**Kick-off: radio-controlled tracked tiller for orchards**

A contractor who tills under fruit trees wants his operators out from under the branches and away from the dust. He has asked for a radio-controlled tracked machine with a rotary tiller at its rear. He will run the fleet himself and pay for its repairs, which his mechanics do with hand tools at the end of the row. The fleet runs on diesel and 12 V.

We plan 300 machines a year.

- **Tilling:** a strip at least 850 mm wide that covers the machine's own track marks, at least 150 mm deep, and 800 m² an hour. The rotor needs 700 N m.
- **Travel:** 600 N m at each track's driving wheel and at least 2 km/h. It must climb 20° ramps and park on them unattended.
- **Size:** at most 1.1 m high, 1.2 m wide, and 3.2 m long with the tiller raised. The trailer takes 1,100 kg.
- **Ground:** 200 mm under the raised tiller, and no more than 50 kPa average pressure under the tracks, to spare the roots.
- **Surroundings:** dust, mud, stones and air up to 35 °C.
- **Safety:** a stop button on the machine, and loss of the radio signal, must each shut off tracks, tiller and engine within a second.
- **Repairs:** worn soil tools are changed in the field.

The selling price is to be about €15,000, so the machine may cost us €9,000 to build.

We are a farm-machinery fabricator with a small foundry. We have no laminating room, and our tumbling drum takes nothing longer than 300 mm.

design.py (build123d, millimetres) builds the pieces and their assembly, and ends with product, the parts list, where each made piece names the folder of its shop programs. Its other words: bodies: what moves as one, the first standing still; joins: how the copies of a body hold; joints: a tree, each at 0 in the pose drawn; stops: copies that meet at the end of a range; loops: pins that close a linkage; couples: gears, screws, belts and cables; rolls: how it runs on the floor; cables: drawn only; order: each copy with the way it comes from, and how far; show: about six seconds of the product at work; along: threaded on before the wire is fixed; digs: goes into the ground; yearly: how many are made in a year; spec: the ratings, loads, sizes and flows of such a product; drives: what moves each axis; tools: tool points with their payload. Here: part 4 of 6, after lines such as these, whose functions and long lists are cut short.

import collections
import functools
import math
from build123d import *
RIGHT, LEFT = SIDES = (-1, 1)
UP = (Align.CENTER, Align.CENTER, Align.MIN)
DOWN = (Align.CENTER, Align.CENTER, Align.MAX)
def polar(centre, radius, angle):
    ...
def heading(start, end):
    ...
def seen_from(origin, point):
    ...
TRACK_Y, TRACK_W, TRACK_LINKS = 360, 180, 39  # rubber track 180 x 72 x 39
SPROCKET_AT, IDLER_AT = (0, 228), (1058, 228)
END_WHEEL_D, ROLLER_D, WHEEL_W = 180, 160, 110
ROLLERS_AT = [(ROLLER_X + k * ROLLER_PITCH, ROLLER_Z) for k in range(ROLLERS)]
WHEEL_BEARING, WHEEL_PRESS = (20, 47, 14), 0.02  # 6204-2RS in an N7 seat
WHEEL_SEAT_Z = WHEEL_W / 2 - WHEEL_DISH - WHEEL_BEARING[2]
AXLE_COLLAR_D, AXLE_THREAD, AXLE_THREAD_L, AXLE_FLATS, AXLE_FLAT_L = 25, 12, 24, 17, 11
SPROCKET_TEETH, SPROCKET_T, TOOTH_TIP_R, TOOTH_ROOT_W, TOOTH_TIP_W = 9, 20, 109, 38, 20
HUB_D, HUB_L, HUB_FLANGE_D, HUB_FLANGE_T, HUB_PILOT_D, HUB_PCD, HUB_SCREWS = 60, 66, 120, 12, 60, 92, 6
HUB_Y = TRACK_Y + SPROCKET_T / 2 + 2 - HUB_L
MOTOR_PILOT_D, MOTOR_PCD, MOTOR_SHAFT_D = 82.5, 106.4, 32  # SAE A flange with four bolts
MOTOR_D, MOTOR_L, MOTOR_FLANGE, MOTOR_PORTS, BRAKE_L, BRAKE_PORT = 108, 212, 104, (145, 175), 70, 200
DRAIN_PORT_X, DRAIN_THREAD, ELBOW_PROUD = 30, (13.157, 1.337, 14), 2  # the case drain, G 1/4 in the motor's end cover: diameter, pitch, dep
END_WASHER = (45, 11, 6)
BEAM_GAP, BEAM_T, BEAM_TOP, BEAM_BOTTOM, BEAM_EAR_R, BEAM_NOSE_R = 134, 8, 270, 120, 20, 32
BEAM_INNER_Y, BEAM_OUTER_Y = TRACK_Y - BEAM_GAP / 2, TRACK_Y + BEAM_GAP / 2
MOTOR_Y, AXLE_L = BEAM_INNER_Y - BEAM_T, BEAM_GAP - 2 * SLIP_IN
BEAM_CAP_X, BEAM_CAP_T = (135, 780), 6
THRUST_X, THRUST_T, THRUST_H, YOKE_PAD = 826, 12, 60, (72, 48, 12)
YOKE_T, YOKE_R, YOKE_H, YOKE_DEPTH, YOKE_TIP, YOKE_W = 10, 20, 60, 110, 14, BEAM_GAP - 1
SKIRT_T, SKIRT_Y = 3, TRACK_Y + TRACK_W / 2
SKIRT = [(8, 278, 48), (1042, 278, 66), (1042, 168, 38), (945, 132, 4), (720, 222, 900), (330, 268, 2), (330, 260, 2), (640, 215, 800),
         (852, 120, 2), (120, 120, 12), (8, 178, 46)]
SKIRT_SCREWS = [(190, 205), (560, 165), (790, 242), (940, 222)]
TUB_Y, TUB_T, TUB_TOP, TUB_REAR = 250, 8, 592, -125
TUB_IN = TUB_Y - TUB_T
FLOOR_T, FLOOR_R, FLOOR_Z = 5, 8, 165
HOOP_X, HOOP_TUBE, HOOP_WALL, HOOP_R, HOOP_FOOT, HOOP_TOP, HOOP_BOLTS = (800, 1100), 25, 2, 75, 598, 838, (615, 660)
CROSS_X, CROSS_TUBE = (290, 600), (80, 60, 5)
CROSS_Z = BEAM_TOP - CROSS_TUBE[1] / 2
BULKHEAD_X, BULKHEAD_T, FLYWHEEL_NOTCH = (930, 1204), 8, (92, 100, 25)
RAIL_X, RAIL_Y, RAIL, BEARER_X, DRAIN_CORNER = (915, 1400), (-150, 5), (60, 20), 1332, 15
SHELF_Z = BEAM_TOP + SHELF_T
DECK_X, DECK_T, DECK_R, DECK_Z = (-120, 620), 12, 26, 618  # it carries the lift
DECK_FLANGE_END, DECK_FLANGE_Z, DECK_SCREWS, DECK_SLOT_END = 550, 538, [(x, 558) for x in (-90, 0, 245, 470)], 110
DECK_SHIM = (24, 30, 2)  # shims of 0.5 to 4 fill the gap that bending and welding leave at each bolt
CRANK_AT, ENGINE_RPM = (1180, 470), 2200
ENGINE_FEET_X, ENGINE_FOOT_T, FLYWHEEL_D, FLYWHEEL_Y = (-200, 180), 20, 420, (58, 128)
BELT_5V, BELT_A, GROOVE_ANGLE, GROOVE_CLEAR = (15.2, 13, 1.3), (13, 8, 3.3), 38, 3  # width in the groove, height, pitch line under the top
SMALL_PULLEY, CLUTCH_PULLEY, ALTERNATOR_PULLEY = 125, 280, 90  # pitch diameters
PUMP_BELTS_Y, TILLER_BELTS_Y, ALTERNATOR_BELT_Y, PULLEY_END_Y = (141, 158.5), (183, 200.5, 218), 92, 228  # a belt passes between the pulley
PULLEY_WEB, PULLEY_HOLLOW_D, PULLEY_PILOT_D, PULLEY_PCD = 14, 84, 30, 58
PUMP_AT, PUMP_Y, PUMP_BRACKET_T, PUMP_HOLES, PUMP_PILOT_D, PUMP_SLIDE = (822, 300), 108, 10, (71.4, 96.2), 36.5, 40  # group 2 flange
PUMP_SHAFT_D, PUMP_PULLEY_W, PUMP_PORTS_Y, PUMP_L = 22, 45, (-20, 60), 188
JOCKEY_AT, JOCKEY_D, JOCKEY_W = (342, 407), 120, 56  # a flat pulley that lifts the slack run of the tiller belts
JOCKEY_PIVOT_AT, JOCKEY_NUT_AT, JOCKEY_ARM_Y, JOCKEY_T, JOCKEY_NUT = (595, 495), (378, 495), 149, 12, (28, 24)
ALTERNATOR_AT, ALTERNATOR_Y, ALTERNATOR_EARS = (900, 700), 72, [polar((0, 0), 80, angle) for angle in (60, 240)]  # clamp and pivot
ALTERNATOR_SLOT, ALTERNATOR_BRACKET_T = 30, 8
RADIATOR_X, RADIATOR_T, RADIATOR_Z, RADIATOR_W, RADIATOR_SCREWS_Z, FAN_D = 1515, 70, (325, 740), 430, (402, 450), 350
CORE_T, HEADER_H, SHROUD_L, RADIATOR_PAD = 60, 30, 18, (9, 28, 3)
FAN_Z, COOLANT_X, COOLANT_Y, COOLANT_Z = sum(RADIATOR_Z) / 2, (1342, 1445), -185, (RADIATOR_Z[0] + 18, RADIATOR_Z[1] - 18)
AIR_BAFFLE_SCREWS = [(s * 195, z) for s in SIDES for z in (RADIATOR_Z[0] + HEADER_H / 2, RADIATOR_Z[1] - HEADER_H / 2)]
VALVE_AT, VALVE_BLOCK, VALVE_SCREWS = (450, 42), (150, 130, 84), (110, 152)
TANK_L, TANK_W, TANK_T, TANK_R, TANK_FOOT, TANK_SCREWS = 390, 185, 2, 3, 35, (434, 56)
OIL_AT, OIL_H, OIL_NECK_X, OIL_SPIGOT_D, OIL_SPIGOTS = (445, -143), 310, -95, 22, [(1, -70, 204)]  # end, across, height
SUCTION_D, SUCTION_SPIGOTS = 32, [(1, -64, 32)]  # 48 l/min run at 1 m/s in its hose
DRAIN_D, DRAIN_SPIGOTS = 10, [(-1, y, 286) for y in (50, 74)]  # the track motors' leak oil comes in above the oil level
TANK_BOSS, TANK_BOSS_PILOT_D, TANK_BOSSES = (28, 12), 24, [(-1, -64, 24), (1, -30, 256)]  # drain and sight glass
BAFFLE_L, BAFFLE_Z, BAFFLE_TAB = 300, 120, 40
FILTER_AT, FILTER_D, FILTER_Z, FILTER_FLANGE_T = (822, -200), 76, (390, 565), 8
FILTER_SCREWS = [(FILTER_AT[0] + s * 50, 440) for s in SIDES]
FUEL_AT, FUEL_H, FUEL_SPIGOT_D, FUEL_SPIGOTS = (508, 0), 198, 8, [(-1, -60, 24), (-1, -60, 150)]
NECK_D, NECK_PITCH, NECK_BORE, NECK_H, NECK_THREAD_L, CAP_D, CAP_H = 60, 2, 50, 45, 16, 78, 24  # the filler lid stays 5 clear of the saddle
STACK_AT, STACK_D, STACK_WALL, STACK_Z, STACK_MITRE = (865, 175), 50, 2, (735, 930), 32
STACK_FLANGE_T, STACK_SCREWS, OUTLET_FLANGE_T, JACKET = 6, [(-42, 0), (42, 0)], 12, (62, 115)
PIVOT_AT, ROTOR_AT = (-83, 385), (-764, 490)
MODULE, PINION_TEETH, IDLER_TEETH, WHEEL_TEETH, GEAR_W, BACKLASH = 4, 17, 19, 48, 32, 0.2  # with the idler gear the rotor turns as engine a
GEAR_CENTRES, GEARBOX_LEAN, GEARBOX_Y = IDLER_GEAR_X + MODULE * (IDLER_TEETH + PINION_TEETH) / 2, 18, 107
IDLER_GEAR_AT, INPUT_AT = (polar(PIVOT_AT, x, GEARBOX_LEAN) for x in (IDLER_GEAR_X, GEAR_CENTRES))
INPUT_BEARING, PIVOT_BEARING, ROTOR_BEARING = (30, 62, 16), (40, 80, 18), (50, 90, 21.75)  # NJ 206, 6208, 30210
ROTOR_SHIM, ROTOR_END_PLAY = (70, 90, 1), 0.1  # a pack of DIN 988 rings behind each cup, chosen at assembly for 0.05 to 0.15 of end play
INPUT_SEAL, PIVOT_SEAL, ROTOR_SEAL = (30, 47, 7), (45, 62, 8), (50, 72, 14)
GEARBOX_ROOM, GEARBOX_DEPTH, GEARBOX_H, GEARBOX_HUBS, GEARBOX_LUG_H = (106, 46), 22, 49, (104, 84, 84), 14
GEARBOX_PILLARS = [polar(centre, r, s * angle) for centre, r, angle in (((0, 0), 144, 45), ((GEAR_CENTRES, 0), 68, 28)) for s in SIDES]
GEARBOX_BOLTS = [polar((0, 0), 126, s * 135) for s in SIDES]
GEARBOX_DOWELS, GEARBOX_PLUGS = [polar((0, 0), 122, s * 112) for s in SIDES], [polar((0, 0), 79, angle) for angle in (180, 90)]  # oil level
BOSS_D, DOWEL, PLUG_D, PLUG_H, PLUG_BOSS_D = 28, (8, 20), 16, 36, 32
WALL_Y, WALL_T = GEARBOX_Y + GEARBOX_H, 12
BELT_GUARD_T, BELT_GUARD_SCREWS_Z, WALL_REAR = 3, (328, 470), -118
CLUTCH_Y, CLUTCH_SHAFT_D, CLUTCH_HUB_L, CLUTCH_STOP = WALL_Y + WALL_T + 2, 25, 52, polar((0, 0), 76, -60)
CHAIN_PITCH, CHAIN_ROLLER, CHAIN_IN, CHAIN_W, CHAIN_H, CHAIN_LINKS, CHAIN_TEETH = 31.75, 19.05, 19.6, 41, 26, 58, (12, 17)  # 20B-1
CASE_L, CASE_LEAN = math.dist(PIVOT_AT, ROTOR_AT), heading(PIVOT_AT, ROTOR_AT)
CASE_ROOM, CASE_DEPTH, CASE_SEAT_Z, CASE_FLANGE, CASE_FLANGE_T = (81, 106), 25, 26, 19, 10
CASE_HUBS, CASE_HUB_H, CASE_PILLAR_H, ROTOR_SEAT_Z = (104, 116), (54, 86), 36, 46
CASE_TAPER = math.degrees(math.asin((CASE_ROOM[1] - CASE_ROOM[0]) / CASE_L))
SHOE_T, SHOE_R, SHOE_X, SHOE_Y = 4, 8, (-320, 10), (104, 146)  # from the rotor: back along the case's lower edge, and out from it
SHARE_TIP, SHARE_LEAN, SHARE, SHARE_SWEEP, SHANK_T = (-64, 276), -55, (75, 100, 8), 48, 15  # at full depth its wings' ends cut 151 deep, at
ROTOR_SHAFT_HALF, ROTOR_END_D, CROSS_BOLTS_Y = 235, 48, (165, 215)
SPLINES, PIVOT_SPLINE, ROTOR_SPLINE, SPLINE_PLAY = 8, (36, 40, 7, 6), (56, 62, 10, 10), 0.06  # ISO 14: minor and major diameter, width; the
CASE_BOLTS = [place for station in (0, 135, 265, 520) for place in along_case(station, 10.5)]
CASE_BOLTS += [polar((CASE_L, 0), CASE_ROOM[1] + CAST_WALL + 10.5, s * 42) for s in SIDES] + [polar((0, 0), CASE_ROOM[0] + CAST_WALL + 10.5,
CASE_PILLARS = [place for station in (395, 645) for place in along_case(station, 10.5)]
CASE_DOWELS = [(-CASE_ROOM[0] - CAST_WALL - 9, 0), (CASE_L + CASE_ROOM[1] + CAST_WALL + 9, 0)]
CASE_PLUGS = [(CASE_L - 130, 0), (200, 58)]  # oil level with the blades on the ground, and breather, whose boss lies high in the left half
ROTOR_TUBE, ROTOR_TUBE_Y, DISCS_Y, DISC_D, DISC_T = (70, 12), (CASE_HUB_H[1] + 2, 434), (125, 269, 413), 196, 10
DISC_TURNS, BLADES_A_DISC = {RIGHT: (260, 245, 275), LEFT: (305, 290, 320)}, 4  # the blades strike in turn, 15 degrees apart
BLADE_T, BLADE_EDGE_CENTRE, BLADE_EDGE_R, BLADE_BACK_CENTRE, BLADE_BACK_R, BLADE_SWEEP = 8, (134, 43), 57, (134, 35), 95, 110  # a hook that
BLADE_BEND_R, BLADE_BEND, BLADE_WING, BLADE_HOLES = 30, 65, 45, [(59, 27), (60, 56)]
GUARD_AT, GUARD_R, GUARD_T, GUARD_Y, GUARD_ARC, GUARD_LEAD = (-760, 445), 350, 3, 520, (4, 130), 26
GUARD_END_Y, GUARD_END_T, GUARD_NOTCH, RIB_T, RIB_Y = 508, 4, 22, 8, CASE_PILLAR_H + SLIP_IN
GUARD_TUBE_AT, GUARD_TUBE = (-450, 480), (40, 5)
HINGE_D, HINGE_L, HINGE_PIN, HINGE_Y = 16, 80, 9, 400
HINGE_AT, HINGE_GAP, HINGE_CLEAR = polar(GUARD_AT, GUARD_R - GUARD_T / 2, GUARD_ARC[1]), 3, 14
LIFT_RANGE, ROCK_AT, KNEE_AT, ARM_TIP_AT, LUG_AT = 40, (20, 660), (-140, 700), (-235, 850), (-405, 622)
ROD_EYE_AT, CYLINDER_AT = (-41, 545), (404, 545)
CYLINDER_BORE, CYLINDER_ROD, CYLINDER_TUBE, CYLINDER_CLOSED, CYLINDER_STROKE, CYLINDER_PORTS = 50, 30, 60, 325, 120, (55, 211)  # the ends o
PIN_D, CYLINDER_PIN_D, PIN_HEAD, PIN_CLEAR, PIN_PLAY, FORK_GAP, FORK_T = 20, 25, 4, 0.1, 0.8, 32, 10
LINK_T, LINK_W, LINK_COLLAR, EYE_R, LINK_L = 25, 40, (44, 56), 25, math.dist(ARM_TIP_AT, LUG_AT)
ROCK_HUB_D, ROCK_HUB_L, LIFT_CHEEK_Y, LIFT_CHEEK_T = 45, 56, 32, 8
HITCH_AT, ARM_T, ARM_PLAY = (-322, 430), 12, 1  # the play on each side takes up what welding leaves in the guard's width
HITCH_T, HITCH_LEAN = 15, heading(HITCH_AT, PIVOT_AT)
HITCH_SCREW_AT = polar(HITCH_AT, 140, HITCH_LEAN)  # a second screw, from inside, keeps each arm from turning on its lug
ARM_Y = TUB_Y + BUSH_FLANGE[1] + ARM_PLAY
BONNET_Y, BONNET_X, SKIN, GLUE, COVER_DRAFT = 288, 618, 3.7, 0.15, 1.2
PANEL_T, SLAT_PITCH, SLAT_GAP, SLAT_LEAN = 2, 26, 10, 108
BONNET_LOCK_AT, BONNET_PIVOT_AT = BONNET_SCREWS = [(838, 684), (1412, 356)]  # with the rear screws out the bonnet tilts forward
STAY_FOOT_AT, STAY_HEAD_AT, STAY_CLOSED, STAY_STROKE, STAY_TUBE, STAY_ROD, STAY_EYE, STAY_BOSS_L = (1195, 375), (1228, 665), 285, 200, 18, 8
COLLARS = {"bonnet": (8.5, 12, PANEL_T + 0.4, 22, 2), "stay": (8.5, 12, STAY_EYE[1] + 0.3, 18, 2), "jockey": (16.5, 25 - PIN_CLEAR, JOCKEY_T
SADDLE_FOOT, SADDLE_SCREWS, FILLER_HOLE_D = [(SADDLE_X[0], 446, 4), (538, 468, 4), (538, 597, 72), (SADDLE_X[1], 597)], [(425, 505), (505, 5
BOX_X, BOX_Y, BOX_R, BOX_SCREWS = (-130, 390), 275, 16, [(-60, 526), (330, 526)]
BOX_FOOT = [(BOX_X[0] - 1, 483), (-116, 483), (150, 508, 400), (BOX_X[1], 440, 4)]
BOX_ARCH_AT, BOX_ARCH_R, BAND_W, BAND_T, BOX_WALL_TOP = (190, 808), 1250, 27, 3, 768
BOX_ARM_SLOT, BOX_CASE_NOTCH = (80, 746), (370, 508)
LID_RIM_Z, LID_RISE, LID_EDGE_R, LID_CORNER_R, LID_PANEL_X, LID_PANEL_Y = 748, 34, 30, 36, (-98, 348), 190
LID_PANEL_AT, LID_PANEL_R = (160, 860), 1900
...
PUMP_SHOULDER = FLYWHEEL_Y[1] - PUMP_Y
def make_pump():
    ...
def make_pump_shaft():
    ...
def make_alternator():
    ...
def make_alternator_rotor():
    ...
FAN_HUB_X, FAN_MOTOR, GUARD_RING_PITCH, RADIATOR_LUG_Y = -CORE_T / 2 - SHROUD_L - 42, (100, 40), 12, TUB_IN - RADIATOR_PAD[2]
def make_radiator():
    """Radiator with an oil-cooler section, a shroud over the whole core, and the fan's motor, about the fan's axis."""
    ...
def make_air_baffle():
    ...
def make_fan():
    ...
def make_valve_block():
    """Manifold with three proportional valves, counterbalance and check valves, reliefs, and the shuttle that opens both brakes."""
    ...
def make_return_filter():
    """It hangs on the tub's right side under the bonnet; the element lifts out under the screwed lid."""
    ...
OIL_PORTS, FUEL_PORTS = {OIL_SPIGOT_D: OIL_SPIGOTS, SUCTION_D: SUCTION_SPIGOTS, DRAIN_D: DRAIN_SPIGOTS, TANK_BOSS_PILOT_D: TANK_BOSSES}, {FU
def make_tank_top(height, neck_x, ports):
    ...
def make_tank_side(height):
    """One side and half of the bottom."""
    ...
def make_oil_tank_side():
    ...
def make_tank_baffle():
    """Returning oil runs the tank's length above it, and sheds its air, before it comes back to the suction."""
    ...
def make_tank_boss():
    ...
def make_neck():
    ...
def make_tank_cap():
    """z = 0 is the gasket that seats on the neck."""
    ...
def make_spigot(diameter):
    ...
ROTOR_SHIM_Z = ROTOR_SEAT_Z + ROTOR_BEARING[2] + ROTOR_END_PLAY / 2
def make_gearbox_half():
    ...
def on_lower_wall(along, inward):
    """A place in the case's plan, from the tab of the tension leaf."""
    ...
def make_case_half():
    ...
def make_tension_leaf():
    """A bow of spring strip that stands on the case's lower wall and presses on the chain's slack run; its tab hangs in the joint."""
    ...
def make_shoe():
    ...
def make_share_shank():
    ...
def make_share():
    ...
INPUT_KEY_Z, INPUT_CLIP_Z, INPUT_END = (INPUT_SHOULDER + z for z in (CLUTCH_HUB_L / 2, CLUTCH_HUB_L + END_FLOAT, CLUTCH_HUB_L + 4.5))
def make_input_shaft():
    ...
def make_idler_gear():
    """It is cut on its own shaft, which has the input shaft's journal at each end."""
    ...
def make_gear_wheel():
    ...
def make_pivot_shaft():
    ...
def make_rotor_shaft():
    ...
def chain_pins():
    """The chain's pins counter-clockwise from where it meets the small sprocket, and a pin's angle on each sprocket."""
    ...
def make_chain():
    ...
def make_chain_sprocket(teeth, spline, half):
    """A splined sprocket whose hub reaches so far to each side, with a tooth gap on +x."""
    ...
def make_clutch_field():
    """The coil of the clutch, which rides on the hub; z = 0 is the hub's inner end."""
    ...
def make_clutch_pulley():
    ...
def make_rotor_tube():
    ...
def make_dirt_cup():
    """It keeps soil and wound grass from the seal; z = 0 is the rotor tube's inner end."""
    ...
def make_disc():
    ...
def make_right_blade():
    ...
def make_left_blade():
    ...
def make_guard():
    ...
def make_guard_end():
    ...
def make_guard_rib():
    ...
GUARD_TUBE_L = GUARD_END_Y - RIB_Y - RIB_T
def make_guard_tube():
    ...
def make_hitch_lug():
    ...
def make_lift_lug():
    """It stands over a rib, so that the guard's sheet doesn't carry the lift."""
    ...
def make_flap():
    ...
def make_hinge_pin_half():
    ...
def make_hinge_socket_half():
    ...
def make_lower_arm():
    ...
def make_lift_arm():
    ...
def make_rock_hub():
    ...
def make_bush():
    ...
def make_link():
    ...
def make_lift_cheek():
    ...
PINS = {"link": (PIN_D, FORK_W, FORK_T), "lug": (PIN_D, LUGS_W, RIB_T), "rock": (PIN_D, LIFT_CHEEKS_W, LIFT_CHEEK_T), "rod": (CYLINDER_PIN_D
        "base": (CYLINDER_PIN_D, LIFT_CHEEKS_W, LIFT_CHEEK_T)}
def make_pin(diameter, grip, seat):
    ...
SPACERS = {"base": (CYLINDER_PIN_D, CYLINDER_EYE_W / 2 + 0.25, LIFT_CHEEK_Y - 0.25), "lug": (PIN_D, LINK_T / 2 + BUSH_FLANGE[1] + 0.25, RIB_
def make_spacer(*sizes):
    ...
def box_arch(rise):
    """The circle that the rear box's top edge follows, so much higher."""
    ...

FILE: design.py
def rear_box_blank():
    half, rear = BOX_Y - PANEL_T / 2, BOX_X[0] + PANEL_T / 2
    flat_from = BOX_X[0] + BOX_R + PANEL_T
    with BuildPart() as box:
        with BuildSketch(Plane.XY.offset(400)):
            add(bent_section([(BOX_X[1], -half), (rear, -half, BOX_R + PANEL_T / 2), (rear, half, BOX_R + PANEL_T / 2), (BOX_X[1], half)], PANEL_T))
        extrude(amount=500)
        with BuildSketch(Plane.XZ):
            add(box_arch(0))
            add(outline([(BOX_X[0] - 1, 400), (flat_from + 10, 400), (flat_from + 10, BOX_WALL_TOP), (BOX_X[0] - 1, BOX_WALL_TOP)]))
            add(outline([(BOX_X[0] - 1, BOX_WALL_TOP), (flat_from + 2, BOX_WALL_TOP), (flat_from + 2, 900), (BOX_X[0] - 1, 900)]), mode=Mode.SUBTRACT)
            add(outline([*BOX_FOOT, (BOX_X[1], 900), (BOX_X[0] - 1, 900)]), mode=Mode.INTERSECT)
            holes(BOX_SCREWS, CLEARANCE[8])
            holes(LID_SCREWS, LID_HOLE_D)
        extrude(amount=BOX_Y + 5, both=True, mode=Mode.INTERSECT)
        with BuildSketch(Plane.YZ.offset(BOX_X[0] - 1)):
            for width, top in (BOX_ARM_SLOT, BOX_CASE_NOTCH):
                with Locations((0, top)):
                    RectangleRounded(width, 400, 12, align=(Align.CENTER, Align.MAX))
            with Locations(*[(s * LID_GRIP_Y, LID_RIM_Z - LID_GRIP[1]) for s in SIDES]):
                RectangleRounded(LID_GRIP[0], 100, 12, align=(Align.CENTER, Align.MIN))
            with Locations(ISOLATOR_AT):
                Circle(SWITCH_HOLE_D / 2)
        extrude(amount=PANEL_T + 2, mode=Mode.SUBTRACT)
        for x, z in (STOP_AT, RESET_AT):
            add(rod(SWITCH_HOLE_D, (x, 0, z), (x, BOX_Y, z)), mode=Mode.SUBTRACT)
    return box.part


def make_rear_box():
    return edges_broken(rear_box_blank(), PANEL_T)


def make_lid_ledge():
    with BuildPart() as ledge:
        with BuildSketch():
            RectangleRounded(*LEDGE[:2], 2)
        extrude(amount=LEDGE[2])
    return ledge.part


def make_reflector():
    return turned([(REFLECTOR[0], 0), (*REFLECTOR, 8)])


def make_lid_band():
    with BuildPart() as band:
        with BuildSketch():
            add(box_arch(0))
            add(box_arch(-BAND_W), mode=Mode.SUBTRACT)
            add(outline([(BOX_X[0] + BOX_R, 700), (BOX_X[1], 700), (BOX_X[1], 900), (BOX_X[0] + BOX_R, 900)]), mode=Mode.INTERSECT)
        extrude(amount=BAND_T)
    return band.part


def lid_body(inset):
    """The rear lid as a solid: a pillow that follows the box's arch, with a raised middle panel."""
    edge = PANEL_T + GLUE / 3
    panel = Pos(LID_PANEL_AT[0], LID_PANEL_AT[1] - LID_PANEL_R) * Face(Wire.make_circle(LID_PANEL_R - inset))
    steps = [((BOX_X[0] + edge, BOX_X[1] - 1), BOX_Y - edge, box_arch(LID_RISE - inset), LID_CORNER_R, LID_EDGE_R), (LID_PANEL_X, LID_PANEL_Y, panel, 50, 26)]
    with BuildPart() as body:
        for (rear, front), half, arch, corner, rounding in steps:
            grow = 10 * math.tan(math.radians(COVER_DRAFT)) - inset
            foot = block((rear - grow, front + grow), (-half - grow, half + grow), (LID_RIM_Z - 11, LID_RIM_Z - 10), corner + grow).faces().sort_by(Axis.Z)[-1]
            step = (Solid.extrude_taper(foot, (0, 0, 160), COVER_DRAFT) & across(arch, -300, 300)).solids()[0]
            add(step.fillet(rounding - inset, [e for e in step.edges() if e.bounding_box().min.Z > LID_RIM_Z]))
    return body.part


LID_T = 3
LID_NUT_Y = BOX_Y - PANEL_T - GLUE / 3 - LID_T - (LID_SCREWS[0][1] + LID_NUT[0] / 2 - LID_RIM_Z) * math.tan(math.radians(COVER_DRAFT))


def make_rear_lid():
    with BuildPart() as lid:
        add(lid_body(0))
        add(block((-200, 500), (-300, 300), (LID_RIM_Z, 900)), mode=Mode.INTERSECT)
        add(lid_body(LID_T), mode=Mode.SUBTRACT)
        for x, z in LID_SCREWS:
            add(rod(LID_HOLE_D, (x, -BOX_Y, z), (x, BOX_Y, z)), mode=Mode.SUBTRACT)
    return lid.part


def make_lid_nut():
    base_d, base_t, boss_d, height = LID_NUT
    return turned([(base_d, 0), (base_d, base_t), (boss_d, base_t), (boss_d, height)], [(6, 0), (6, height)])


def skirt_blank():
    with BuildPart() as skirt:
        with BuildSketch():
            add(outline(SKIRT))
            holes(SKIRT_SCREWS, CLEARANCE[8])
        extrude(amount=SKIRT_T)
    return skirt.part


def make_skirt():
    return edges_broken(skirt_blank(), SKIRT_T)


def make_stack():
    length = STACK_Z[1] - STACK_Z[0]
    with BuildPart() as stack:
        add(make_sleeve(STACK_D - 2 * STACK_WALL, STACK_D, length + STACK_D))
        split(bisect_by=Plane((0, 0, length), z_dir=(-math.tan(math.radians(STACK_MITRE)), 0, 1)), keep=Keep.BOTTOM)
    return stack.part


# ================================================================ electrics

BATTERY_POSTS = [(s * 95, -62) for s in SIDES]


def make_battery():
    with BuildPart() as battery:
        with BuildSketch():
            RectangleRounded(*BATTERY[:2], 8)
        extrude(amount=BATTERY[2])
        for x, y in BATTERY_POSTS:
            add(block((x - 30, x + 30), (y - 30, y + 28), (BATTERY[2] - 22, BATTERY[2])), mode=Mode.SUBTRACT)
            add(rod(18, (x, y, BATTERY[2] - 22), (x, y, BATTERY[2] - 3)))
    return battery.part


def make_battery_strap():
    end, radius = BATTERY[0] / 2 + 1 + STRAP_T / 2, 2 + STRAP_T / 2
    left = [(-BATTERY[0] / 2 - STRAP_FOOT - 2, STRAP_T / 2), (-end - 1, STRAP_T / 2, radius), (-end - 1, BATTERY[2] + STRAP_T / 2, radius)]
    with BuildPart() as strap:
        with BuildSketch(Plane.XZ):
            add(bent_section(left + [(-corner[0], *corner[1:]) for corner in left[::-1]], STRAP_T))
        extrude(amount=STRAP_W / 2, both=True)
        with Locations(*[seen_from(BATTERY_AT, screw) for screw in STRAP_SCREWS]):
            Cylinder(CLEARANCE[8] / 2, STRAP_T, align=UP, mode=Mode.SUBTRACT)
    return strap.part


def make_battery_stop():
    with BuildPart() as stop:
        Box(*BATTERY_STOP, align=UP)
    return stop.part


CONTROL_CORNERS = grid((0, 0), (CONTROL[0] - 14, CONTROL[1] - 14))
BOARD_SCREWS = grid((BOARD_X, 0), BOARD_HOLES)
GLAND_D, GLAND_BORE, GLAND_H = 16, 10.8, 22
GLAND_NUT, SWITCH_NUT = (GLAND_D, 20, 5), (22, 27, 6)  # thread, across flats, height


def make_control_box():
    length, width, height = CONTROL
    with BuildPart() as box:
        with BuildSketch():
            RectangleRounded(CONTROL_EARS[0] + 18, CONTROL_EARS[1] + 20, 6)
            holes(grid((0, 0), CONTROL_EARS), CLEARANCE[6])
        extrude(amount=CONTROL_WALL)
        add(block((-length / 2, length / 2), (-width / 2, width / 2), (0, height), 8))
        with BuildSketch(Plane.XY.offset(CONTROL_WALL)):
            RectangleRounded(length - 2 * CONTROL_WALL, width - 2 * CONTROL_WALL, 5)
            holes(CONTROL_CORNERS, 12)
        extrude(amount=height, mode=Mode.SUBTRACT)
        with Locations(*BOARD_SCREWS):
            Cylinder(4.5, BOARD_Z, align=UP)
            add(rod(4, (0, 0, 2), (0, 0, BOARD_Z)), mode=Mode.SUBTRACT)
        with Locations(*CONTROL_CORNERS):
            add(rod(5, (0, 0, height - 14), (0, 0, height)), mode=Mode.SUBTRACT)
        for y, z in GLANDS:
            add(rod(GLAND_D + 0.2, (length / 2 - CONTROL_WALL, y, z), (length / 2, y, z)), mode=Mode.SUBTRACT)
    return box.part


def make_control_lid():
    with BuildPart() as lid:
        with BuildSketch():
            RectangleRounded(*CONTROL[:2], 8)
            holes(CONTROL_CORNERS, CLEARANCE[5])
        extrude(amount=CONTROL_LID_H)
        with BuildSketch():
            RectangleRounded(CONTROL[0] - 2 * CONTROL_WALL, CONTROL[1] - 2 * CONTROL_WALL, 5)
            holes(CONTROL_CORNERS, 12)
        extrude(amount=CONTROL_LID_H - CONTROL_WALL, mode=Mode.SUBTRACT)
    return lid.part


def make_board():
    with BuildPart() as board:
        with BuildSketch():
            Rectangle(*BOARD[:2])
            holes(grid((0, 0), BOARD_HOLES), 4.3)
        extrude(amount=BOARD[2])
    return board.part


def make_gland():
    with BuildPart() as gland:
        add(hexagon(20, 6))
        add(turned([(GLAND_D, -8), (GLAND_D, 6), (19, 6), (19, GLAND_H - 5), (13, GLAND_H)]))
        Cylinder(GLAND_BORE / 2, 3 * GLAND_H, mode=Mode.SUBTRACT)
    return gland.part


def flanged_unit(size):
    with BuildPart() as unit:
        with BuildSketch():
            RectangleRounded(112, 24, 6)
            holes([(-48, 0), (48, 0)], CLEARANCE[6])
        extrude(amount=4)
        add(block((-size[0] / 2, size[0] / 2), (-size[1] / 2, size[1] / 2), (0, size[2]), 6))
    return unit.part


def make_receiver():
    return flanged_unit((76, 56, 30))


def make_aerial():
    """One stands in the rear lid's plastic dome and one hangs under the plastic bonnet, both above the steel walls."""
    return turned([(24, 0), (24, 10), (10, 14), (8, AERIAL_H, 3)])


def make_fuse_holder():
    with BuildPart() as holder:
        add(flanged_unit((76, 34, 24)))
        with Locations((-18, 0, 24), (18, 0, 24)):
            Cylinder(3, 12, align=UP)
    return holder.part


def make_grommet():
    return turned([(GROMMET_D - 1, -DECK_T - 3), (GROMMET_D + 2.4, -DECK_T), (GROMMET_D, -DECK_T), (GROMMET_D, 0), (GROMMET_D + 8, 0), (GROMMET_D + 8, 3)],
                  [(GROMMET_D - 7, -DECK_T - 3), (GROMMET_D - 7, 3)])


def make_stop_button():
    with BuildPart() as button:
        add(turned([(22, -13), (22, 0), (29.5, 0), (29.5, 11), (18, 11), (18, 20), (40, 20), (40, 30), (34, 36.5), (20, 39)]))
    return button.part


def make_stop_contacts():
    with BuildPart() as contacts:
        Box(29.5, 29.5, 6, align=DOWN)
        Box(20, 38, 34, align=DOWN)
    return contacts.part


def make_reset_button():
    return turned([(22, -35), (22, 0), (29, 0), (29, 8, 2), (20, 8), (20, 10)])


def make_panel_nut(size, flats, height):
    with BuildPart() as nut:
        add(hexagon(flats, height))
        Cylinder(size / 2, height, align=UP, mode=Mode.SUBTRACT)
    return nut.part


def make_isolator():
    """z = 0 is the panel's outer face; the key points out."""
    with BuildPart() as isolator:
        add(turned([(46, -42), (46, -PANEL_T), (22, -PANEL_T), (22, 12), (12, 12), (12, 20)]))
        add(block((-10, 10), (-3, 3), (18, 34), 2))
        with Locations((-13, 0, -42), (13, 0, -42)):
            Cylinder(5, 18, align=DOWN)
    return isolator.part


# ================================================================ assembly

def axle(at, y, way=RIGHT, turn=0):
    """Puts a piece at that place of the side view, with its z across the machine toward way, and its x turned counter-clockwise."""
    return Pos(at[0], y, at[1]) * Rot(-90 * way, 0, 0) * Rot(0, 0, -way * turn)


def walls(inner, thickness, at=(0, 0)):
    """A plate of the side view on the right and on the left, with its inner face so far from the middle."""
    return [axle(at, s * (inner + thickness / 2) + thickness / 2) for s in SIDES]


def outward(places, y, way=1, turn=0):
    """Those places of the side view on the right, then on the left, with z pointing outward."""
    return [axle(at, s * y, s * way, turn) for s in SIDES for at in places]


FORWARD, REARWARD = Plane.YZ.location, Rot(0, -90, 0)
WHEELS = [(at, s * TRACK_Y) for s in SIDES for at in [*ROLLERS_AT, IDLER_AT]]
SPROCKET_TURN = 90
YOKE_BACK = IDLER_AT[0] - YOKE_DEPTH
PIVOT_TURN, ROTOR_TURN = (CASE_LEAN - angle - teeth // 2 * 360 / teeth for angle, teeth in zip(chain_pins()[1], CHAIN_TEETH))
IDLER_GEAR_TURN = GEARBOX_LEAN + 180 + 180 / IDLER_TEETH - (PIVOT_TURN - GEARBOX_LEAN) * WHEEL_TEETH / IDLER_TEETH
INPUT_TURN = GEARBOX_LEAN + 180 + 180 / PINION_TEETH - (IDLER_GEAR_TURN - GEARBOX_LEAN) * IDLER_TEETH / PINION_TEETH
# each disc: y of its right face, turn; each blade: y of the face that it lies on, the side that it bends to, turn
DISCS = [(s * (y + DISC_T / 2) - DISC_T / 2, turn) for s in SIDES for y, turn in zip(DISCS_Y, DISC_TURNS[s])]
BLADES = [(y + DISC_T * (way == LEFT), way, turn + 360 * k / BLADES_A_DISC) for way in SIDES for y, turn in DISCS for k in range(way == LEFT, BLADES_A_DISC, 2)]
BLADE_BOLTS = [(leaned(ROTOR_AT, turn, hole), y, way) for y, way, turn in BLADES for hole in BLADE_HOLES]
CYLINDER = Pos(CYLINDER_AT[0], 0, CYLINDER_AT[1]) * Rot(0, 180, 0)
CYLINDER_OUT = math.dist(CYLINDER_AT, ROD_EYE_AT) - CYLINDER_CLOSED
OIL_TANK, FUEL_TANK = Pos(*OIL_AT, SHELF_Z), Pos(*FUEL_AT, DECK_Z) * Rot(0, 0, 90)
NECKS = [OIL_TANK * Pos(OIL_NECK_X, 0, OIL_H), FUEL_TANK * Pos(0, 0, FUEL_H)]
CONTROL_BOX = Pos(*CONTROL_AT, DECK_Z)
STOP, ISOLATOR = axle(STOP_AT, BOX_Y, LEFT), Pos(BOX_X[0], *ISOLATOR_AT) * REARWARD
RESET = axle(RESET_AT, BOX_Y, LEFT)
SHOE = axle(ROTOR_AT, 0, RIGHT, CASE_LEAN + CASE_TAPER)
STAY_Y, STAY_OUT = (TUB_Y + LOUVRE_Y) / 2, math.dist(STAY_FOOT_AT, STAY_HEAD_AT) - STAY_CLOSED
STAY = axle(STAY_FOOT_AT, STAY_Y, RIGHT, heading(STAY_FOOT_AT, STAY_HEAD_AT))
STAY_ENDS = [axle(STAY_FOOT_AT, TUB_Y, LEFT), axle(STAY_HEAD_AT, LOUVRE_Y)]
COLLAR_H = {name: sizes[2] + sizes[4] for name, sizes in COLLARS.items()}
TILLER_PULLEYS = ((INPUT_AT, CLUTCH_PULLEY), (JOCKEY_AT, -JOCKEY_D - 2 * BELT_5V[2]), (CRANK_AT, SMALL_PULLEY))


def spigot_places(tank, spigots):
    return [tank * Pos(end * TANK_L / 2, y, z) * Rot(0, 90 * end, 0) for end, y, z in spigots]


def wheel_ends(reach):
    return [axle(at, y + end * reach, end) for at, y in WHEELS for end in SIDES]


def on_gearbox(places, z, way):
    return [axle(leaned(PIVOT_AT, GEARBOX_LEAN, place), GEARBOX_Y + z, way) for place in places]


def on_case(places, y, way):
    return [axle(leaned(PIVOT_AT, CASE_LEAN, place), y, way) for place in places]


def plug_places(k, s):
    """A plug on that side of the gearbox, and one on the other side of the chain case; each left half is the right one turned over."""
    (along, beside), (station, below) = GEARBOX_PLUGS[k], CASE_PLUGS[k]
    return on_gearbox([(along, -s * beside)], s * PLUG_H, s) + on_case([(station, s * below)], -s * PLUG_H, -s)


def on_deck(places, height):
    return [Pos(x, y, DECK_Z + height) for x, y in places]


UPPER_PILLARS, LOWER_PILLARS = ([pillar for pillar in CASE_PILLARS if pillar[1] * s > 0] for s in SIDES)

if __name__ == "__main__":
    make = functools.cache(lambda maker, *sizes: maker(*sizes))
    hub, pump, clutch = outward([SPROCKET_AT], MOTOR_Y, turn=SPROCKET_TURN), axle(PUMP_AT, PUMP_Y, LEFT), axle(INPUT_AT, GEARBOX_Y, LEFT, INPUT_TURN)
    pivot, rotor, pulley = axle(PIVOT_AT, 0, LEFT, PIVOT_TURN), axle(ROTOR_AT, 0, LEFT, ROTOR_TURN), axle(CRANK_AT, FLYWHEEL_Y[1], LEFT)

    alternator, (drain, level) = axle(ALTERNATOR_AT, ALTERNATOR_Y), spigot_places(OIL_TANK, TANK_BOSSES)
    adjusters = [Pos(0, s * TRACK_Y, IDLER_AT[1]) * FORWARD for s in SIDES]
    cross_bolts = [rotor * Pos(0, 0, s * y) * Rot(0, 90, 0) for s in SIDES for y in CROSS_BOLTS_Y]
    pins = [(ARM_TIP_AT, "link"), (LUG_AT, "lug"), (ROCK_AT, "rock"), (ROD_EYE_AT, "rod"), (CYLINDER_AT, "base")]
    heads, tails = ([axle(at, s * PINS[kind][1] / 2 + PIN_PLAY * (s == LEFT), LEFT) for at, kind in pins] for s in SIDES)
    assembly = Compound(children=[
        Location() * make_floor(),  # Floor-1
        *[place * make(make_tub_side) for place in walls(TUB_IN, TUB_T)],  # Tub side
        *[Pos(x, 0, FLOOR_Z) * FORWARD * make(make_bulkhead) for x in BULKHEAD_X],  # Bulkhead
        Pos(BEARER_X, 0, BEARER_Z) * FORWARD * make_rail_bearer(),  # Rail bearer-1
        *[axle((x, CROSS_Z), BEAM_OUTER_Y) * make(make_cross_tube) for x in CROSS_X],  # Cross tube
        *[place * make(make_inner_cheek) for place in walls(MOTOR_Y, BEAM_T)],  # Inner beam plate
        *[place * make(make_motor_sleeve) for place in outward([SPROCKET_AT], MOTOR_Y, -1)],  # Motor sleeve
        *[place * make(make_outer_cheek) for place in walls(BEAM_OUTER_Y, BEAM_T)],  # Outer beam plate
        *[Pos(sum(BEAM_CAP_X) / 2, s * TRACK_Y, BEAM_TOP) * make(make_beam_cap) for s in SIDES],  # Beam cap
        *[place * Pos(0, 0, THRUST_X) * make(make_thrust_plate) for place in adjusters],  # Thrust plate
        *[Pos(RAIL_X[0], y, BEAM_TOP) * make(make_engine_rail) for y in RAIL_Y],  # Engine rail
        Pos(0, 0, BEAM_TOP) * make_shelf(),  # Shelf-1
        axle(PUMP_AT, PUMP_Y + PUMP_BRACKET_T) * make_pump_bracket(),  # Pump bracket-1
        axle((0, 0), WALL_Y + WALL_T) * make_gearbox_wall(),  # Gearbox wall-1
        axle((0, 0), JOCKEY_ARM_Y + JOCKEY_T) * make_jockey_post(),  # Jockey post-1
        *[place * make(make_trunnion) for place in outward([PIVOT_AT], TUB_IN)],  # Trunnion
        *[place * make(make_standoff, STANDOFFS["bonnet"]) for place in outward(BONNET_SCREWS, TUB_Y)],  # Bonnet boss
        *[place * make(make_standoff, STANDOFFS["saddle"]) for place in outward(SADDLE_SCREWS, TUB_Y)],  # Saddle boss
        *[place * make(make_standoff, STANDOFFS["box"]) for place in outward(BOX_SCREWS, TUB_Y)],  # Rear box boss
        *[place * make(make_standoff, STANDOFFS["skirt"]) for place in outward(SKIRT_SCREWS, BEAM_OUTER_Y + BEAM_T)],  # Skirt boss
        *[Pos(x, 0, 0) * make(make_hoop) for x in HOOP_X],  # Hoop
        *[place * make(make_cap_screw, 8, 12) for place in outward(HOOP_SCREWS, TUB_Y + HOOP_WALL)],  # Hoop screw
        *[Pos(x, 0, HOOP_TOP) * make(make_pad) for x in HOOP_X],  # Bonnet pad
        Location() * make_deck(),  # Deck-1
        *[place * make(make_lift_cheek) for place in walls(LIFT_CHEEK_Y, LIFT_CHEEK_T)],  # Lift bracket
        *[Pos(BATTERY_AT[0], BATTERY_AT[1] + s * (BATTERY[1] + BATTERY_STOP[1] + 1) / 2, DECK_Z) * make(make_battery_stop) for s in SIDES],  # Battery stop
        *[place * Pos(*screw) * make(make_deck_shim) for place in walls(TUB_Y, DECK_SHIM[2]) for screw in DECK_SCREWS],  # Deck shim
        *[place * make(make_bolt, 8, 25) for place in outward(DECK_SCREWS, DECK_Y)],  # Deck bolt

        *[axle((0, 0), s * TRACK_Y) * make(make_track) for s in SIDES],  # Track
        *[axle(at, y) * make(make_wheel, ROLLER_D) for at, y in WHEELS if at != IDLER_AT],  # Roller
        *[axle(at, y) * make(make_wheel, END_WHEEL_D) for at, y in WHEELS if at == IDLER_AT],  # Idler
        *[axle(at, y) * make(make_axle) for at, y in WHEELS if at != IDLER_AT],  # Roller axle
        *[axle(at, y) * make(make_idler_axle) for at, y in WHEELS if at == IDLER_AT],  # Idler axle
        *[place * make(make_inner_ring, *WHEEL_BEARING) for place in wheel_ends(WHEEL_SEAT_Z)],  # Wheel bearing inner
        *[place * make(make_outer_ring, *WHEEL_BEARING) for place in wheel_ends(WHEEL_SEAT_Z)],  # Wheel bearing outer
        *[place * make(make_circlip, 20) for place in wheel_ends(AXLE_CLIP_Z)],  # Axle circlip
        *[place * make(make_bolt, AXLE_THREAD, 25) for place in wheel_ends(BEAM_GAP / 2 + BEAM_T)],  # Axle bolt
        *[Pos(IDLER_AT[0], s * TRACK_Y, IDLER_AT[1]) * make(make_yoke) for s in SIDES],  # Yoke
        *[place * Pos(0, 0, YOKE_BACK - YOKE_T - YOKE_PAD[2]) * make(make_yoke_pad) for place in adjusters],  # Yoke pad
        *[place * Pos(0, 0, YOKE_BACK) * make(make_bolt, 16, 180) for place in adjusters],  # Tension bolt
        *[place * Pos(0, 0, YOKE_BACK - YOKE_T - YOKE_PAD[2] - HEXAGONS[16][2]) * make(make_nut, 16) for place in adjusters],  # Yoke nut
        *[place * Pos(0, 0, THRUST_X + THRUST_T) * make(make_nut, 16) for place in adjusters],  # Tension nut
        *[place * Pos(0, 0, THRUST_X - HEXAGONS[16][2]) * make(make_nut, 16) for place in adjusters],  # Tension lock nut
        *[place * make(make_track_motor) for place in outward([SPROCKET_AT], MOTOR_Y)],  # Track motor
        *[place * make(make_track_motor_shaft) for place in hub],  # Track motor shaft
        *[place * make(make_cap_screw, 12, 25) for place in outward([polar(SPROCKET_AT, MOTOR_PCD / 2, heading((0, 0), hole)) for hole in MOTOR_HOLES], BEAM_INNER_Y)],  # Motor screw
        *[place * Pos(DRAIN_PORT_X, 0, ELBOW_PROUD) * make(make_hose_elbow) for place in outward([SPROCKET_AT], MOTOR_Y - MOTOR_L, -1)],  # Drain elbow
        *[place * Pos(0, 0, MOTOR_KEY_Z) * make(make_key, MOTOR_SHAFT_D) for place in hub],  # Hub key
        *[place * Pos(0, 0, HUB_Y - MOTOR_Y) * make(make_sprocket_hub) for place in hub],  # Sprocket hub
        *[place * Pos(0, 0, HUB_Y - MOTOR_Y + HUB_FACE) * make(make_sprocket) for place in hub],  # Sprocket
        *[place * Pos(*hole, HUB_Y - MOTOR_Y + HUB_FACE + SPROCKET_T) * make(make_cap_screw, 10, 35) for place in hub for hole in HUB_HOLES],  # Sprocket screw
        *[place * make(make_end_washer) for place in outward([SPROCKET_AT], HUB_Y + HUB_L) + [pump * Pos(0, 0, PUMP_SHOULDER + PUMP_PULLEY_W)]],  # End washer
        *[place * Pos(0, 0, END_WASHER[2]) * make(make_bolt, 10, 25) for place in outward([SPROCKET_AT], HUB_Y + HUB_L) + [pump * Pos(0, 0, PUMP_SHOULDER + PUMP_PULLEY_W)]],  # End bolt
        *[place * make(make_skirt) for place in walls(SKIRT_Y - SKIRT_T, SKIRT_T)],  # Skirt
        *[place * make(make_button_screw, 8, 16) for place in outward(SKIRT_SCREWS, SKIRT_Y)],  # Skirt screw

        Pos(CRANK_AT[0], 0, CRANK_AT[1]) * make_engine(),  # Engine-1
        axle(CRANK_AT, 50, LEFT) * make_crankshaft(),  # Crankshaft-1
        *[Pos(CRANK_AT[0] + x, y, BEAM_TOP + RAIL[1] + ENGINE_FOOT_T) * make(make_sleeve, *WASHERS[14]) for x in ENGINE_FEET_X for y in RAIL_Y],  # Engine washer
        *[Pos(CRANK_AT[0] + x, y, BEAM_TOP + RAIL[1] + ENGINE_FOOT_T + WASHERS[14][2]) * make(make_bolt, 14, 40) for x in ENGINE_FEET_X for y in RAIL_Y],  # Engine bolt
        pulley * make_engine_pulley(),  # Engine pulley-1
        *[pulley * Pos(*hole, PULLEY_WEB) * make(make_cap_screw, 10, 30) for hole in PULLEY_HOLES],  # Pulley screw
        Pos(*STACK_AT, STACK_Z[0]) * make_stack(),  # Exhaust stack-1
        Pos(*STACK_AT, STACK_Z[0]) * make_stack_flange(),  # Stack flange-1
        *[Pos(*STACK_AT, STACK_Z[0] + STACK_FLANGE_T) * Pos(*screw) * make(make_cap_screw, 8, 16) for screw in STACK_SCREWS],  # Stack screw
        Pos(*STACK_AT, STACK_Z[0] + STACK_FLANGE_T) * make_sleeve(STACK_D, *JACKET),  # Stack jacket-1
        Pos(CRANK_AT[0], 0, CRANK_AT[1]) * make_silencer_jacket(),  # Silencer jacket-1
        axle(ALTERNATOR_AT, ALTERNATOR_Y, LEFT) * make_alternator(),  # Alternator-1
        axle(ALTERNATOR_AT, ALTERNATOR_Y, LEFT) * make_alternator_rotor(),  # Alternator rotor-1
        alternator * Pos(*ALTERNATOR_EARS[1], 12) * make_cap_screw(8, 20),  # Alternator pivot screw-1
        alternator * Pos(*ALTERNATOR_EARS[0], 12) * make_cap_screw(8, 30),  # Alternator clamp screw-1
        alternator * Pos(*ALTERNATOR_EARS[0], -ALTERNATOR_BRACKET_T) * Rot(180, 0, 0) * make(make_nut, 8, True),  # Alternator nut-1
        axle((0, 0), ALTERNATOR_BELT_Y) * make_belt(BELT_A, (ALTERNATOR_AT, ALTERNATOR_PULLEY), (CRANK_AT, FLYWHEEL_D - 2 * BELT_A[2])),  # Alternator belt-1
        *[axle((0, 0), y) * make(make_belt, BELT_5V, (PUMP_AT, SMALL_PULLEY), (CRANK_AT, SMALL_PULLEY)) for y in PUMP_BELTS_Y],  # Pump belt
        *[axle((0, 0), y) * make(make_belt, BELT_5V, *TILLER_PULLEYS) for y in TILLER_BELTS_Y],  # Tiller belt
        axle((0, 0), JOCKEY_ARM_Y) * make_jockey_arm(),  # Jockey arm-1
        axle(JOCKEY_PIVOT_AT, JOCKEY_ARM_Y) * make_collar(*COLLARS["jockey"]),  # Jockey collar-1
        axle(JOCKEY_PIVOT_AT, JOCKEY_ARM_Y - COLLAR_H["jockey"]) * make_bolt(16, 30),  # Jockey pivot bolt-1
        axle(JOCKEY_NUT_AT, JOCKEY_ARM_Y) * make_jockey_nut(),  # Jockey nut-1
        axle(JOCKEY_NUT_AT, JOCKEY_ARM_Y - JOCKEY_CLIP_Z) * make(make_circlip, PIN_D),  # Jockey circlip-1
        Pos(*JOCKEY_SCREW_AT, DECK_Z) * make_bolt(12, 200),  # Jockey screw-1
        axle(JOCKEY_AT, JOCKEY_ARM_Y, LEFT) * make_jockey_hub(),  # Jockey hub-1
        axle(JOCKEY_AT, PULLEY_END_Y - JOCKEY_W / 2, LEFT) * make_jockey_pulley(),  # Jockey pulley-1
        axle(JOCKEY_AT, PULLEY_END_Y, LEFT) * make_bolt(16, 100),  # Jockey bolt-1
        pump * make_pump(),  # Pump-1
        pump * make_pump_shaft(),  # Pump shaft-1
        *[pump * Pos(*hole, PUMP_BRACKET_T) * make(make_sleeve, *WASHERS[8]) for hole in grid((0, 0), PUMP_HOLES)],  # Pump washer
        *[pump * Pos(*hole, PUMP_BRACKET_T + WASHERS[8][2]) * make(make_bolt, 8, 25) for hole in grid((0, 0), PUMP_HOLES)],  # Pump bolt
        pump * Pos(0, 0, PUMP_SHOULDER + 20) * make_key(PUMP_SHAFT_D),  # Pump key-1
        pump * Pos(0, 0, PUMP_SHOULDER) * make_pump_pulley(),  # Pump pulley-1
        Pos(RADIATOR_X, 0, FAN_Z) * make_radiator(),  # Radiator-1
        Pos(RADIATOR_X + FAN_HUB_X, 0, FAN_Z) * FORWARD * make_fan(),  # Fan-1
        *[place * make(make_sleeve, *RADIATOR_PAD) for place in outward([(RADIATOR_X, z) for z in RADIATOR_SCREWS_Z], RADIATOR_LUG_Y)],  # Radiator pad
        *[place * make(make_bolt, 8, 25) for place in outward([(RADIATOR_X, z) for z in RADIATOR_SCREWS_Z], TUB_Y)],  # Radiator bolt
        Pos(RADIATOR_X + RADIATOR_T / 2, 0, 0) * FORWARD * make_air_baffle(),  # Air baffle-1
        *[Pos(RADIATOR_X + RADIATOR_T / 2 + PANEL_T, *screw) * FORWARD * make(make_button_screw, 6, 12) for screw in AIR_BAFFLE_SCREWS],  # Air baffle screw
        Pos(*VALVE_AT, SHELF_Z) * make_valve_block(),  # Valve block-1
        *[Pos(*hole, SHELF_Z + 8) * make(make_cap_screw, 8, 16) for hole in grid(VALVE_AT, VALVE_SCREWS)],  # Valve screw
        Location() * make_return_filter(),  # Return filter-1
        *[axle(screw, FILTER_FLANGE_T - TUB_IN, LEFT) * make(make_cap_screw, 8, 16) for screw in FILTER_SCREWS],  # Filter screw
        OIL_TANK * make_tank_top(OIL_H, OIL_NECK_X, OIL_PORTS),  # Oil tank top-1
        *[OIL_TANK * Rot(0, 0, turn) * make(make_oil_tank_side) for turn in (0, 180)],  # Oil tank side
        *[place * make(make_spigot, OIL_SPIGOT_D) for place in spigot_places(OIL_TANK, OIL_SPIGOTS)],  # Oil spigot
        *[place * make(make_spigot, SUCTION_D) for place in spigot_places(OIL_TANK, SUCTION_SPIGOTS)],  # Suction spigot
        *[place * make(make_spigot, DRAIN_D) for place in spigot_places(OIL_TANK, DRAIN_SPIGOTS)],  # Drain spigot
        OIL_TANK * Pos(0, 0, BAFFLE_Z) * make_tank_baffle(),  # Tank baffle-1
        *[place * make(make_tank_boss) for place in (drain, level)],  # Tank boss
        drain * Pos(0, 0, TANK_BOSS[1]) * make(make_plug),  # Drain plug-1
        level * Pos(0, 0, TANK_BOSS[1]) * make_sight_glass(),  # Sight glass-1
        FUEL_TANK * make_tank_top(FUEL_H, 0, FUEL_PORTS),  # Fuel tank top-1
        *[FUEL_TANK * Rot(0, 0, turn) * make(make_tank_side, FUEL_H) for turn in (0, 180)],  # Fuel tank side
        *[place * make(make_spigot, FUEL_SPIGOT_D) for place in spigot_places(FUEL_TANK, FUEL_SPIGOTS)],  # Fuel spigot
        *[place * make(make_neck) for place in NECKS],  # Filler neck
        *[place * Pos(0, 0, NECK_H) * make(make_tank_cap) for place in NECKS],  # Filler cap
        *[tank * Pos(*hole, TANK_T) * make(make_bolt, 8, 12) for tank in (OIL_TANK, FUEL_TANK) for hole in grid((0, 0), TANK_SCREWS)],  # Tank bolt

        *[axle(PIVOT_AT, GEARBOX_Y, s, GEARBOX_LEAN) * make(make_gearbox_half) for s in SIDES],  # Gearbox half
        *[place * make(make_dowel) for place in on_gearbox(GEARBOX_DOWELS, -DOWEL[1] / 2, LEFT) + on_case(CASE_DOWELS, -DOWEL[1] / 2, LEFT)],  # Dowel
        *[place * make(make_plug) for k, s in ((0, RIGHT), (0, LEFT), (1, LEFT)) for place in plug_places(k, s)],  # Oil plug
        *[place * make(make_breather) for place in plug_places(1, RIGHT)],  # Breather
        *[place * make(make_bolt, 8, 40) for place in on_gearbox(GEARBOX_BOLTS, -GEARBOX_LUG_H, RIGHT)],  # Gearbox bolt
        *[place * make(make_nut, 8, True) for place in on_gearbox(GEARBOX_BOLTS, GEARBOX_LUG_H, LEFT)],  # Gearbox nut
        *[place * make(make_bolt, 12, 110) for place in on_gearbox(GEARBOX_PILLARS, -GEARBOX_H, RIGHT)],  # Gearbox mounting bolt
        clutch * make_input_shaft(),  # Input shaft-1
        *[axle(INPUT_AT, GEARBOX_Y + s * GEARBOX_DEPTH, s) * make(make_inner_ring, *INPUT_BEARING) for s in SIDES],  # Input bearing inner
        *[axle(INPUT_AT, GEARBOX_Y + s * GEARBOX_DEPTH, s) * make(make_outer_ring, *INPUT_BEARING) for s in SIDES],  # Input bearing outer
        axle(INPUT_AT, WALL_Y) * make_seal(*INPUT_SEAL),  # Input seal-1
        axle(INPUT_AT, GEARBOX_Y - GEARBOX_H, LEFT) * make_sealing_cap(*INPUT_SEAL[1:]),  # Input end cap-1
        axle(IDLER_GEAR_AT, GEARBOX_Y, LEFT, IDLER_GEAR_TURN) * make_idler_gear(),  # Idler gear-1
        *[axle(IDLER_GEAR_AT, GEARBOX_Y + s * GEARBOX_DEPTH, s) * make(make_inner_ring, *INPUT_BEARING) for s in SIDES],  # Idler gear bearing inner
        *[axle(IDLER_GEAR_AT, GEARBOX_Y + s * GEARBOX_DEPTH, s) * make(make_outer_ring, *INPUT_BEARING) for s in SIDES],  # Idler gear bearing outer
        *[axle(IDLER_GEAR_AT, GEARBOX_Y + s * GEARBOX_H, -s) * make(make_sealing_cap, *INPUT_SEAL[1:]) for s in SIDES],  # Idler gear end cap
        clutch * Pos(0, 0, INPUT_KEY_Z) * make_key(CLUTCH_SHAFT_D),  # Clutch key-1
        axle(INPUT_AT, CLUTCH_Y, LEFT) * make_clutch_field(),  # Clutch coil-1
        axle(INPUT_AT, CLUTCH_Y, LEFT, INPUT_TURN) * make_clutch_pulley(),  # Clutch pulley-1
        clutch * Pos(0, 0, INPUT_CLIP_Z) * make(make_circlip, CLUTCH_SHAFT_D),  # Clutch circlip-1
        axle(CLUTCH_STOP_AT, WALL_Y) * make_bolt(8, 25),  # Clutch stop bolt-1
        Pos(WALL_REAR - BELT_GUARD_T, 0, 0) * FORWARD * make_belt_guard(),  # Belt guard-1
        *[Pos(WALL_REAR - BELT_GUARD_T, *screw) * REARWARD * make(make_cap_screw, 6, 12) for screw in BELT_GUARD_SCREWS],  # Belt guard screw
        pivot * make_pivot_shaft(),  # Pivot shaft-1
        pivot * Pos(0, 0, GEARBOX_Y) * make_gear_wheel(),  # Gear wheel-1
        pivot * make_chain_sprocket(CHAIN_TEETH[0], PIVOT_SPLINE, CASE_SEAT_Z),  # Small chain sprocket-1
        *[axle(PIVOT_AT, y + s * seat, s) * make(make_inner_ring, *PIVOT_BEARING) for y, seat in ((0, CASE_SEAT_Z), (GEARBOX_Y, GEARBOX_DEPTH)) for s in SIDES],  # Pivot bearing inner
        *[axle(PIVOT_AT, y + s * seat, s) * make(make_outer_ring, *PIVOT_BEARING) for y, seat in ((0, CASE_SEAT_Z), (GEARBOX_Y, GEARBOX_DEPTH)) for s in SIDES],  # Pivot bearing outer
        *[axle(PIVOT_AT, y, way) * make(make_seal, *PIVOT_SEAL) for y, way in ((CASE_HUB_H[0], RIGHT), (GEARBOX_Y - GEARBOX_H, LEFT))],  # Pivot seal
        *[axle(PIVOT_AT, y, way) * make(make_sealing_cap, *PIVOT_SEAL[1:]) for y, way in ((-CASE_HUB_H[0], LEFT), (WALL_Y, RIGHT))],  # Pivot end cap
        *[axle(PIVOT_AT, 0, s, CASE_LEAN) * make(make_case_half) for s in SIDES],  # Chain case half
        *[place * make(make_bolt, 8, 30) for place in on_case(CASE_BOLTS, -CASE_FLANGE_T, RIGHT)],  # Case bolt
        *[place * make(make_nut, 8, True) for place in on_case(CASE_BOLTS, CASE_FLANGE_T, LEFT)],  # Case nut

        *[place * make(make_bolt, 10, 100) for place in on_case(LOWER_PILLARS, -RIB_Y - SHOE_T, RIGHT)],  # Pillar bolt
        *[place * make(make_bolt, 10, 100) for place in on_case(UPPER_PILLARS, -RIB_Y - RIB_T, RIGHT)],  # Guard bolt
        *[place * make(make_nut, 10, True) for place in on_case(LOWER_PILLARS, RIB_Y + SHOE_T, LEFT) + on_case(UPPER_PILLARS, RIB_Y + RIB_T, LEFT)],  # Pillar nut
        axle(PIVOT_AT, 0, LEFT, CASE_LEAN) * make_chain(),  # Chain-1
        axle(PIVOT_AT, 0, LEFT, CASE_LEAN) * Location(on_lower_wall(0, 0), -CASE_TAPER) * make_tension_leaf(),  # Tension leaf-1
        SHOE * make_shoe(),  # Shoe-1
        SHOE * Pos(0, 0, -SHANK_T / 2) * make_share_shank(),  # Share shank-1
        SHOE * Location(SHARE_TIP, SHARE_LEAN) * Rot(90, 0, 0) * make_share(),  # Share-1
        rotor * make_rotor_shaft(),  # Rotor shaft-1
        rotor * make_chain_sprocket(CHAIN_TEETH[1], ROTOR_SPLINE, ROTOR_SEAT_Z),  # Large chain sprocket-1
        *[place * make(make_taper_inner_ring) for place in outward([ROTOR_AT], ROTOR_SEAT_Z + TAPER_T, -1)],  # Rotor bearing inner
        *[place * make(make_taper_outer_ring) for place in outward([ROTOR_AT], ROTOR_SEAT_Z + TAPER_T, -1)],  # Rotor bearing outer
        *[place * make(make_shim_pack, *ROTOR_SHIM) for place in outward([ROTOR_AT], ROTOR_SHIM_Z)],  # Rotor shim
        *[place * make(make_cassette_seal, *ROTOR_SEAL) for place in outward([ROTOR_AT], CASE_HUB_H[1], -1)],  # Rotor seal
        *[place * make(make_seal_sleeve, *ROTOR_SEAL) for place in outward([ROTOR_AT], CASE_HUB_H[1], -1)],  # Seal sleeve

        *[place * make(make_rotor_tube) for place in outward([ROTOR_AT], ROTOR_TUBE_Y[0], turn=ROTOR_TURN)],  # Rotor tube
        *[place * make(make_dirt_cup) for place in outward([ROTOR_AT], ROTOR_TUBE_Y[0])],  # Dirt cup
        *[place * Pos(0, 0, ROTOR_TUBE[0] / 2) * make(make_bolt, 12, 90) for place in cross_bolts],  # Cross bolt
        *[place * Rot(180, 0, 0) * Pos(0, 0, ROTOR_TUBE[0] / 2) * make(make_nut, 12, True) for place in cross_bolts],  # Cross nut
        *[axle(ROTOR_AT, y + DISC_T, RIGHT, turn) * make(make_disc) for y, turn in DISCS],  # Blade disc
        *[axle(ROTOR_AT, y, RIGHT, turn) * make(make_right_blade) for y, way, turn in BLADES if way == RIGHT],  # Right blade
        *[axle(ROTOR_AT, y, RIGHT, turn) * make(make_left_blade) for y, way, turn in BLADES if way == LEFT],  # Left blade
        *[axle(at, y + way * BLADE_T, way) * make(make_bolt, 10, 30) for at, y, way in BLADE_BOLTS],  # Blade bolt
        *[axle(at, y - way * DISC_T, -way) * make(make_nut, 10, True) for at, y, way in BLADE_BOLTS],  # Blade nut
        axle(GUARD_AT, 0) * make_guard(),  # Guard-1
        *[place * make(make_guard_end) for place in walls(GUARD_END_Y, GUARD_END_T, GUARD_AT)],  # Guard end
        *[place * make(make_guard_rib) for place in walls(RIB_Y, RIB_T, GUARD_AT)],  # Guard rib
        *[place * make(make_guard_tube) for place in walls(RIB_Y + RIB_T, GUARD_TUBE_L, GUARD_TUBE_AT)],  # Guard tube
        *[place * make(make_hitch_lug) for place in walls(ARM_Y - HITCH_T, HITCH_T)],  # Hitch lug
        *[place * make(make_lift_lug) for place in walls(RIB_Y, RIB_T, GUARD_AT)],  # Lift lug
        *[place * make(make_hinge_pin_half) for place in outward([HINGE_AT], HINGE_Y)],  # Hinge pin half
        *[place * make(make_hinge_socket_half) for place in outward([HINGE_AT], HINGE_Y, -1)],  # Hinge socket half
        axle(GUARD_AT, 0) * make_flap(),  # Tail flap-1

        *[place * make(make_lower_arm) for place in walls(ARM_Y, ARM_T, PIVOT_AT)],  # Lower arm
        *[place * make(make_bolt, 20, 60) for place in outward([HITCH_AT], ARM_Y + ARM_T + WASHERS[20][2])],  # Hitch bolt
        *[place * make(make_sleeve, *WASHERS[20]) for place in outward([HITCH_AT], ARM_Y + ARM_T)],  # Hitch washer
        *[place * make(make_nut, 20, True) for place in outward([HITCH_AT], ARM_Y - HITCH_T, -1)],  # Hitch nut
        *[place * make(make_cap_screw, 12, 30) for place in outward([HITCH_SCREW_AT], ARM_Y - HITCH_T - WASHERS[12][2], -1)],  # Hitch screw
        *[place * make(make_sleeve, *WASHERS[12]) for place in outward([HITCH_SCREW_AT], ARM_Y - HITCH_T, -1)],  # Hitch screw washer
        *[place * make(make_lift_arm) for place in walls(FORK_GAP / 2, FORK_T, ROCK_AT)],  # Lift arm
        axle(ROCK_AT, 0) * make_rock_hub(),  # Lift arm hub-1
        axle(ARM_TIP_AT, LINK_T / 2, RIGHT, heading(ARM_TIP_AT, LUG_AT)) * Pos(LINK_L / 2, 0) * make_link(),  # Lift link-1
        *[place * make(make_bush) for place in outward([PIVOT_AT], ARM_Y, -1) + outward([ROCK_AT], ROCK_HUB_L / 2) + outward([ARM_TIP_AT, LUG_AT], LINK_T / 2)],  # Bush
        heads[0] * make_pin(*PINS["link"]),  # Link pin-1
        heads[1] * make_pin(*PINS["lug"]),  # Lug pin-1
        heads[2] * make_pin(*PINS["rock"]),  # Lift arm pin-1
        heads[3] * make_pin(*PINS["rod"]),  # Rod pin-1
        heads[4] * make_pin(*PINS["base"]),  # Cylinder pin-1
        *[place * make(make_circlip, PIN_D) for place in tails[:3] + outward([PIVOT_AT], TUB_IN + TRUNNION_CLIP_Z)],  # Pin circlip
        *[place * make(make_circlip, CYLINDER_PIN_D) for place in tails[3:]],  # Cylinder circlip
        *[place * make(make_spacer, *SPACERS["base"]) for place in outward([CYLINDER_AT], SPACERS["base"][1])],  # Cylinder spacer
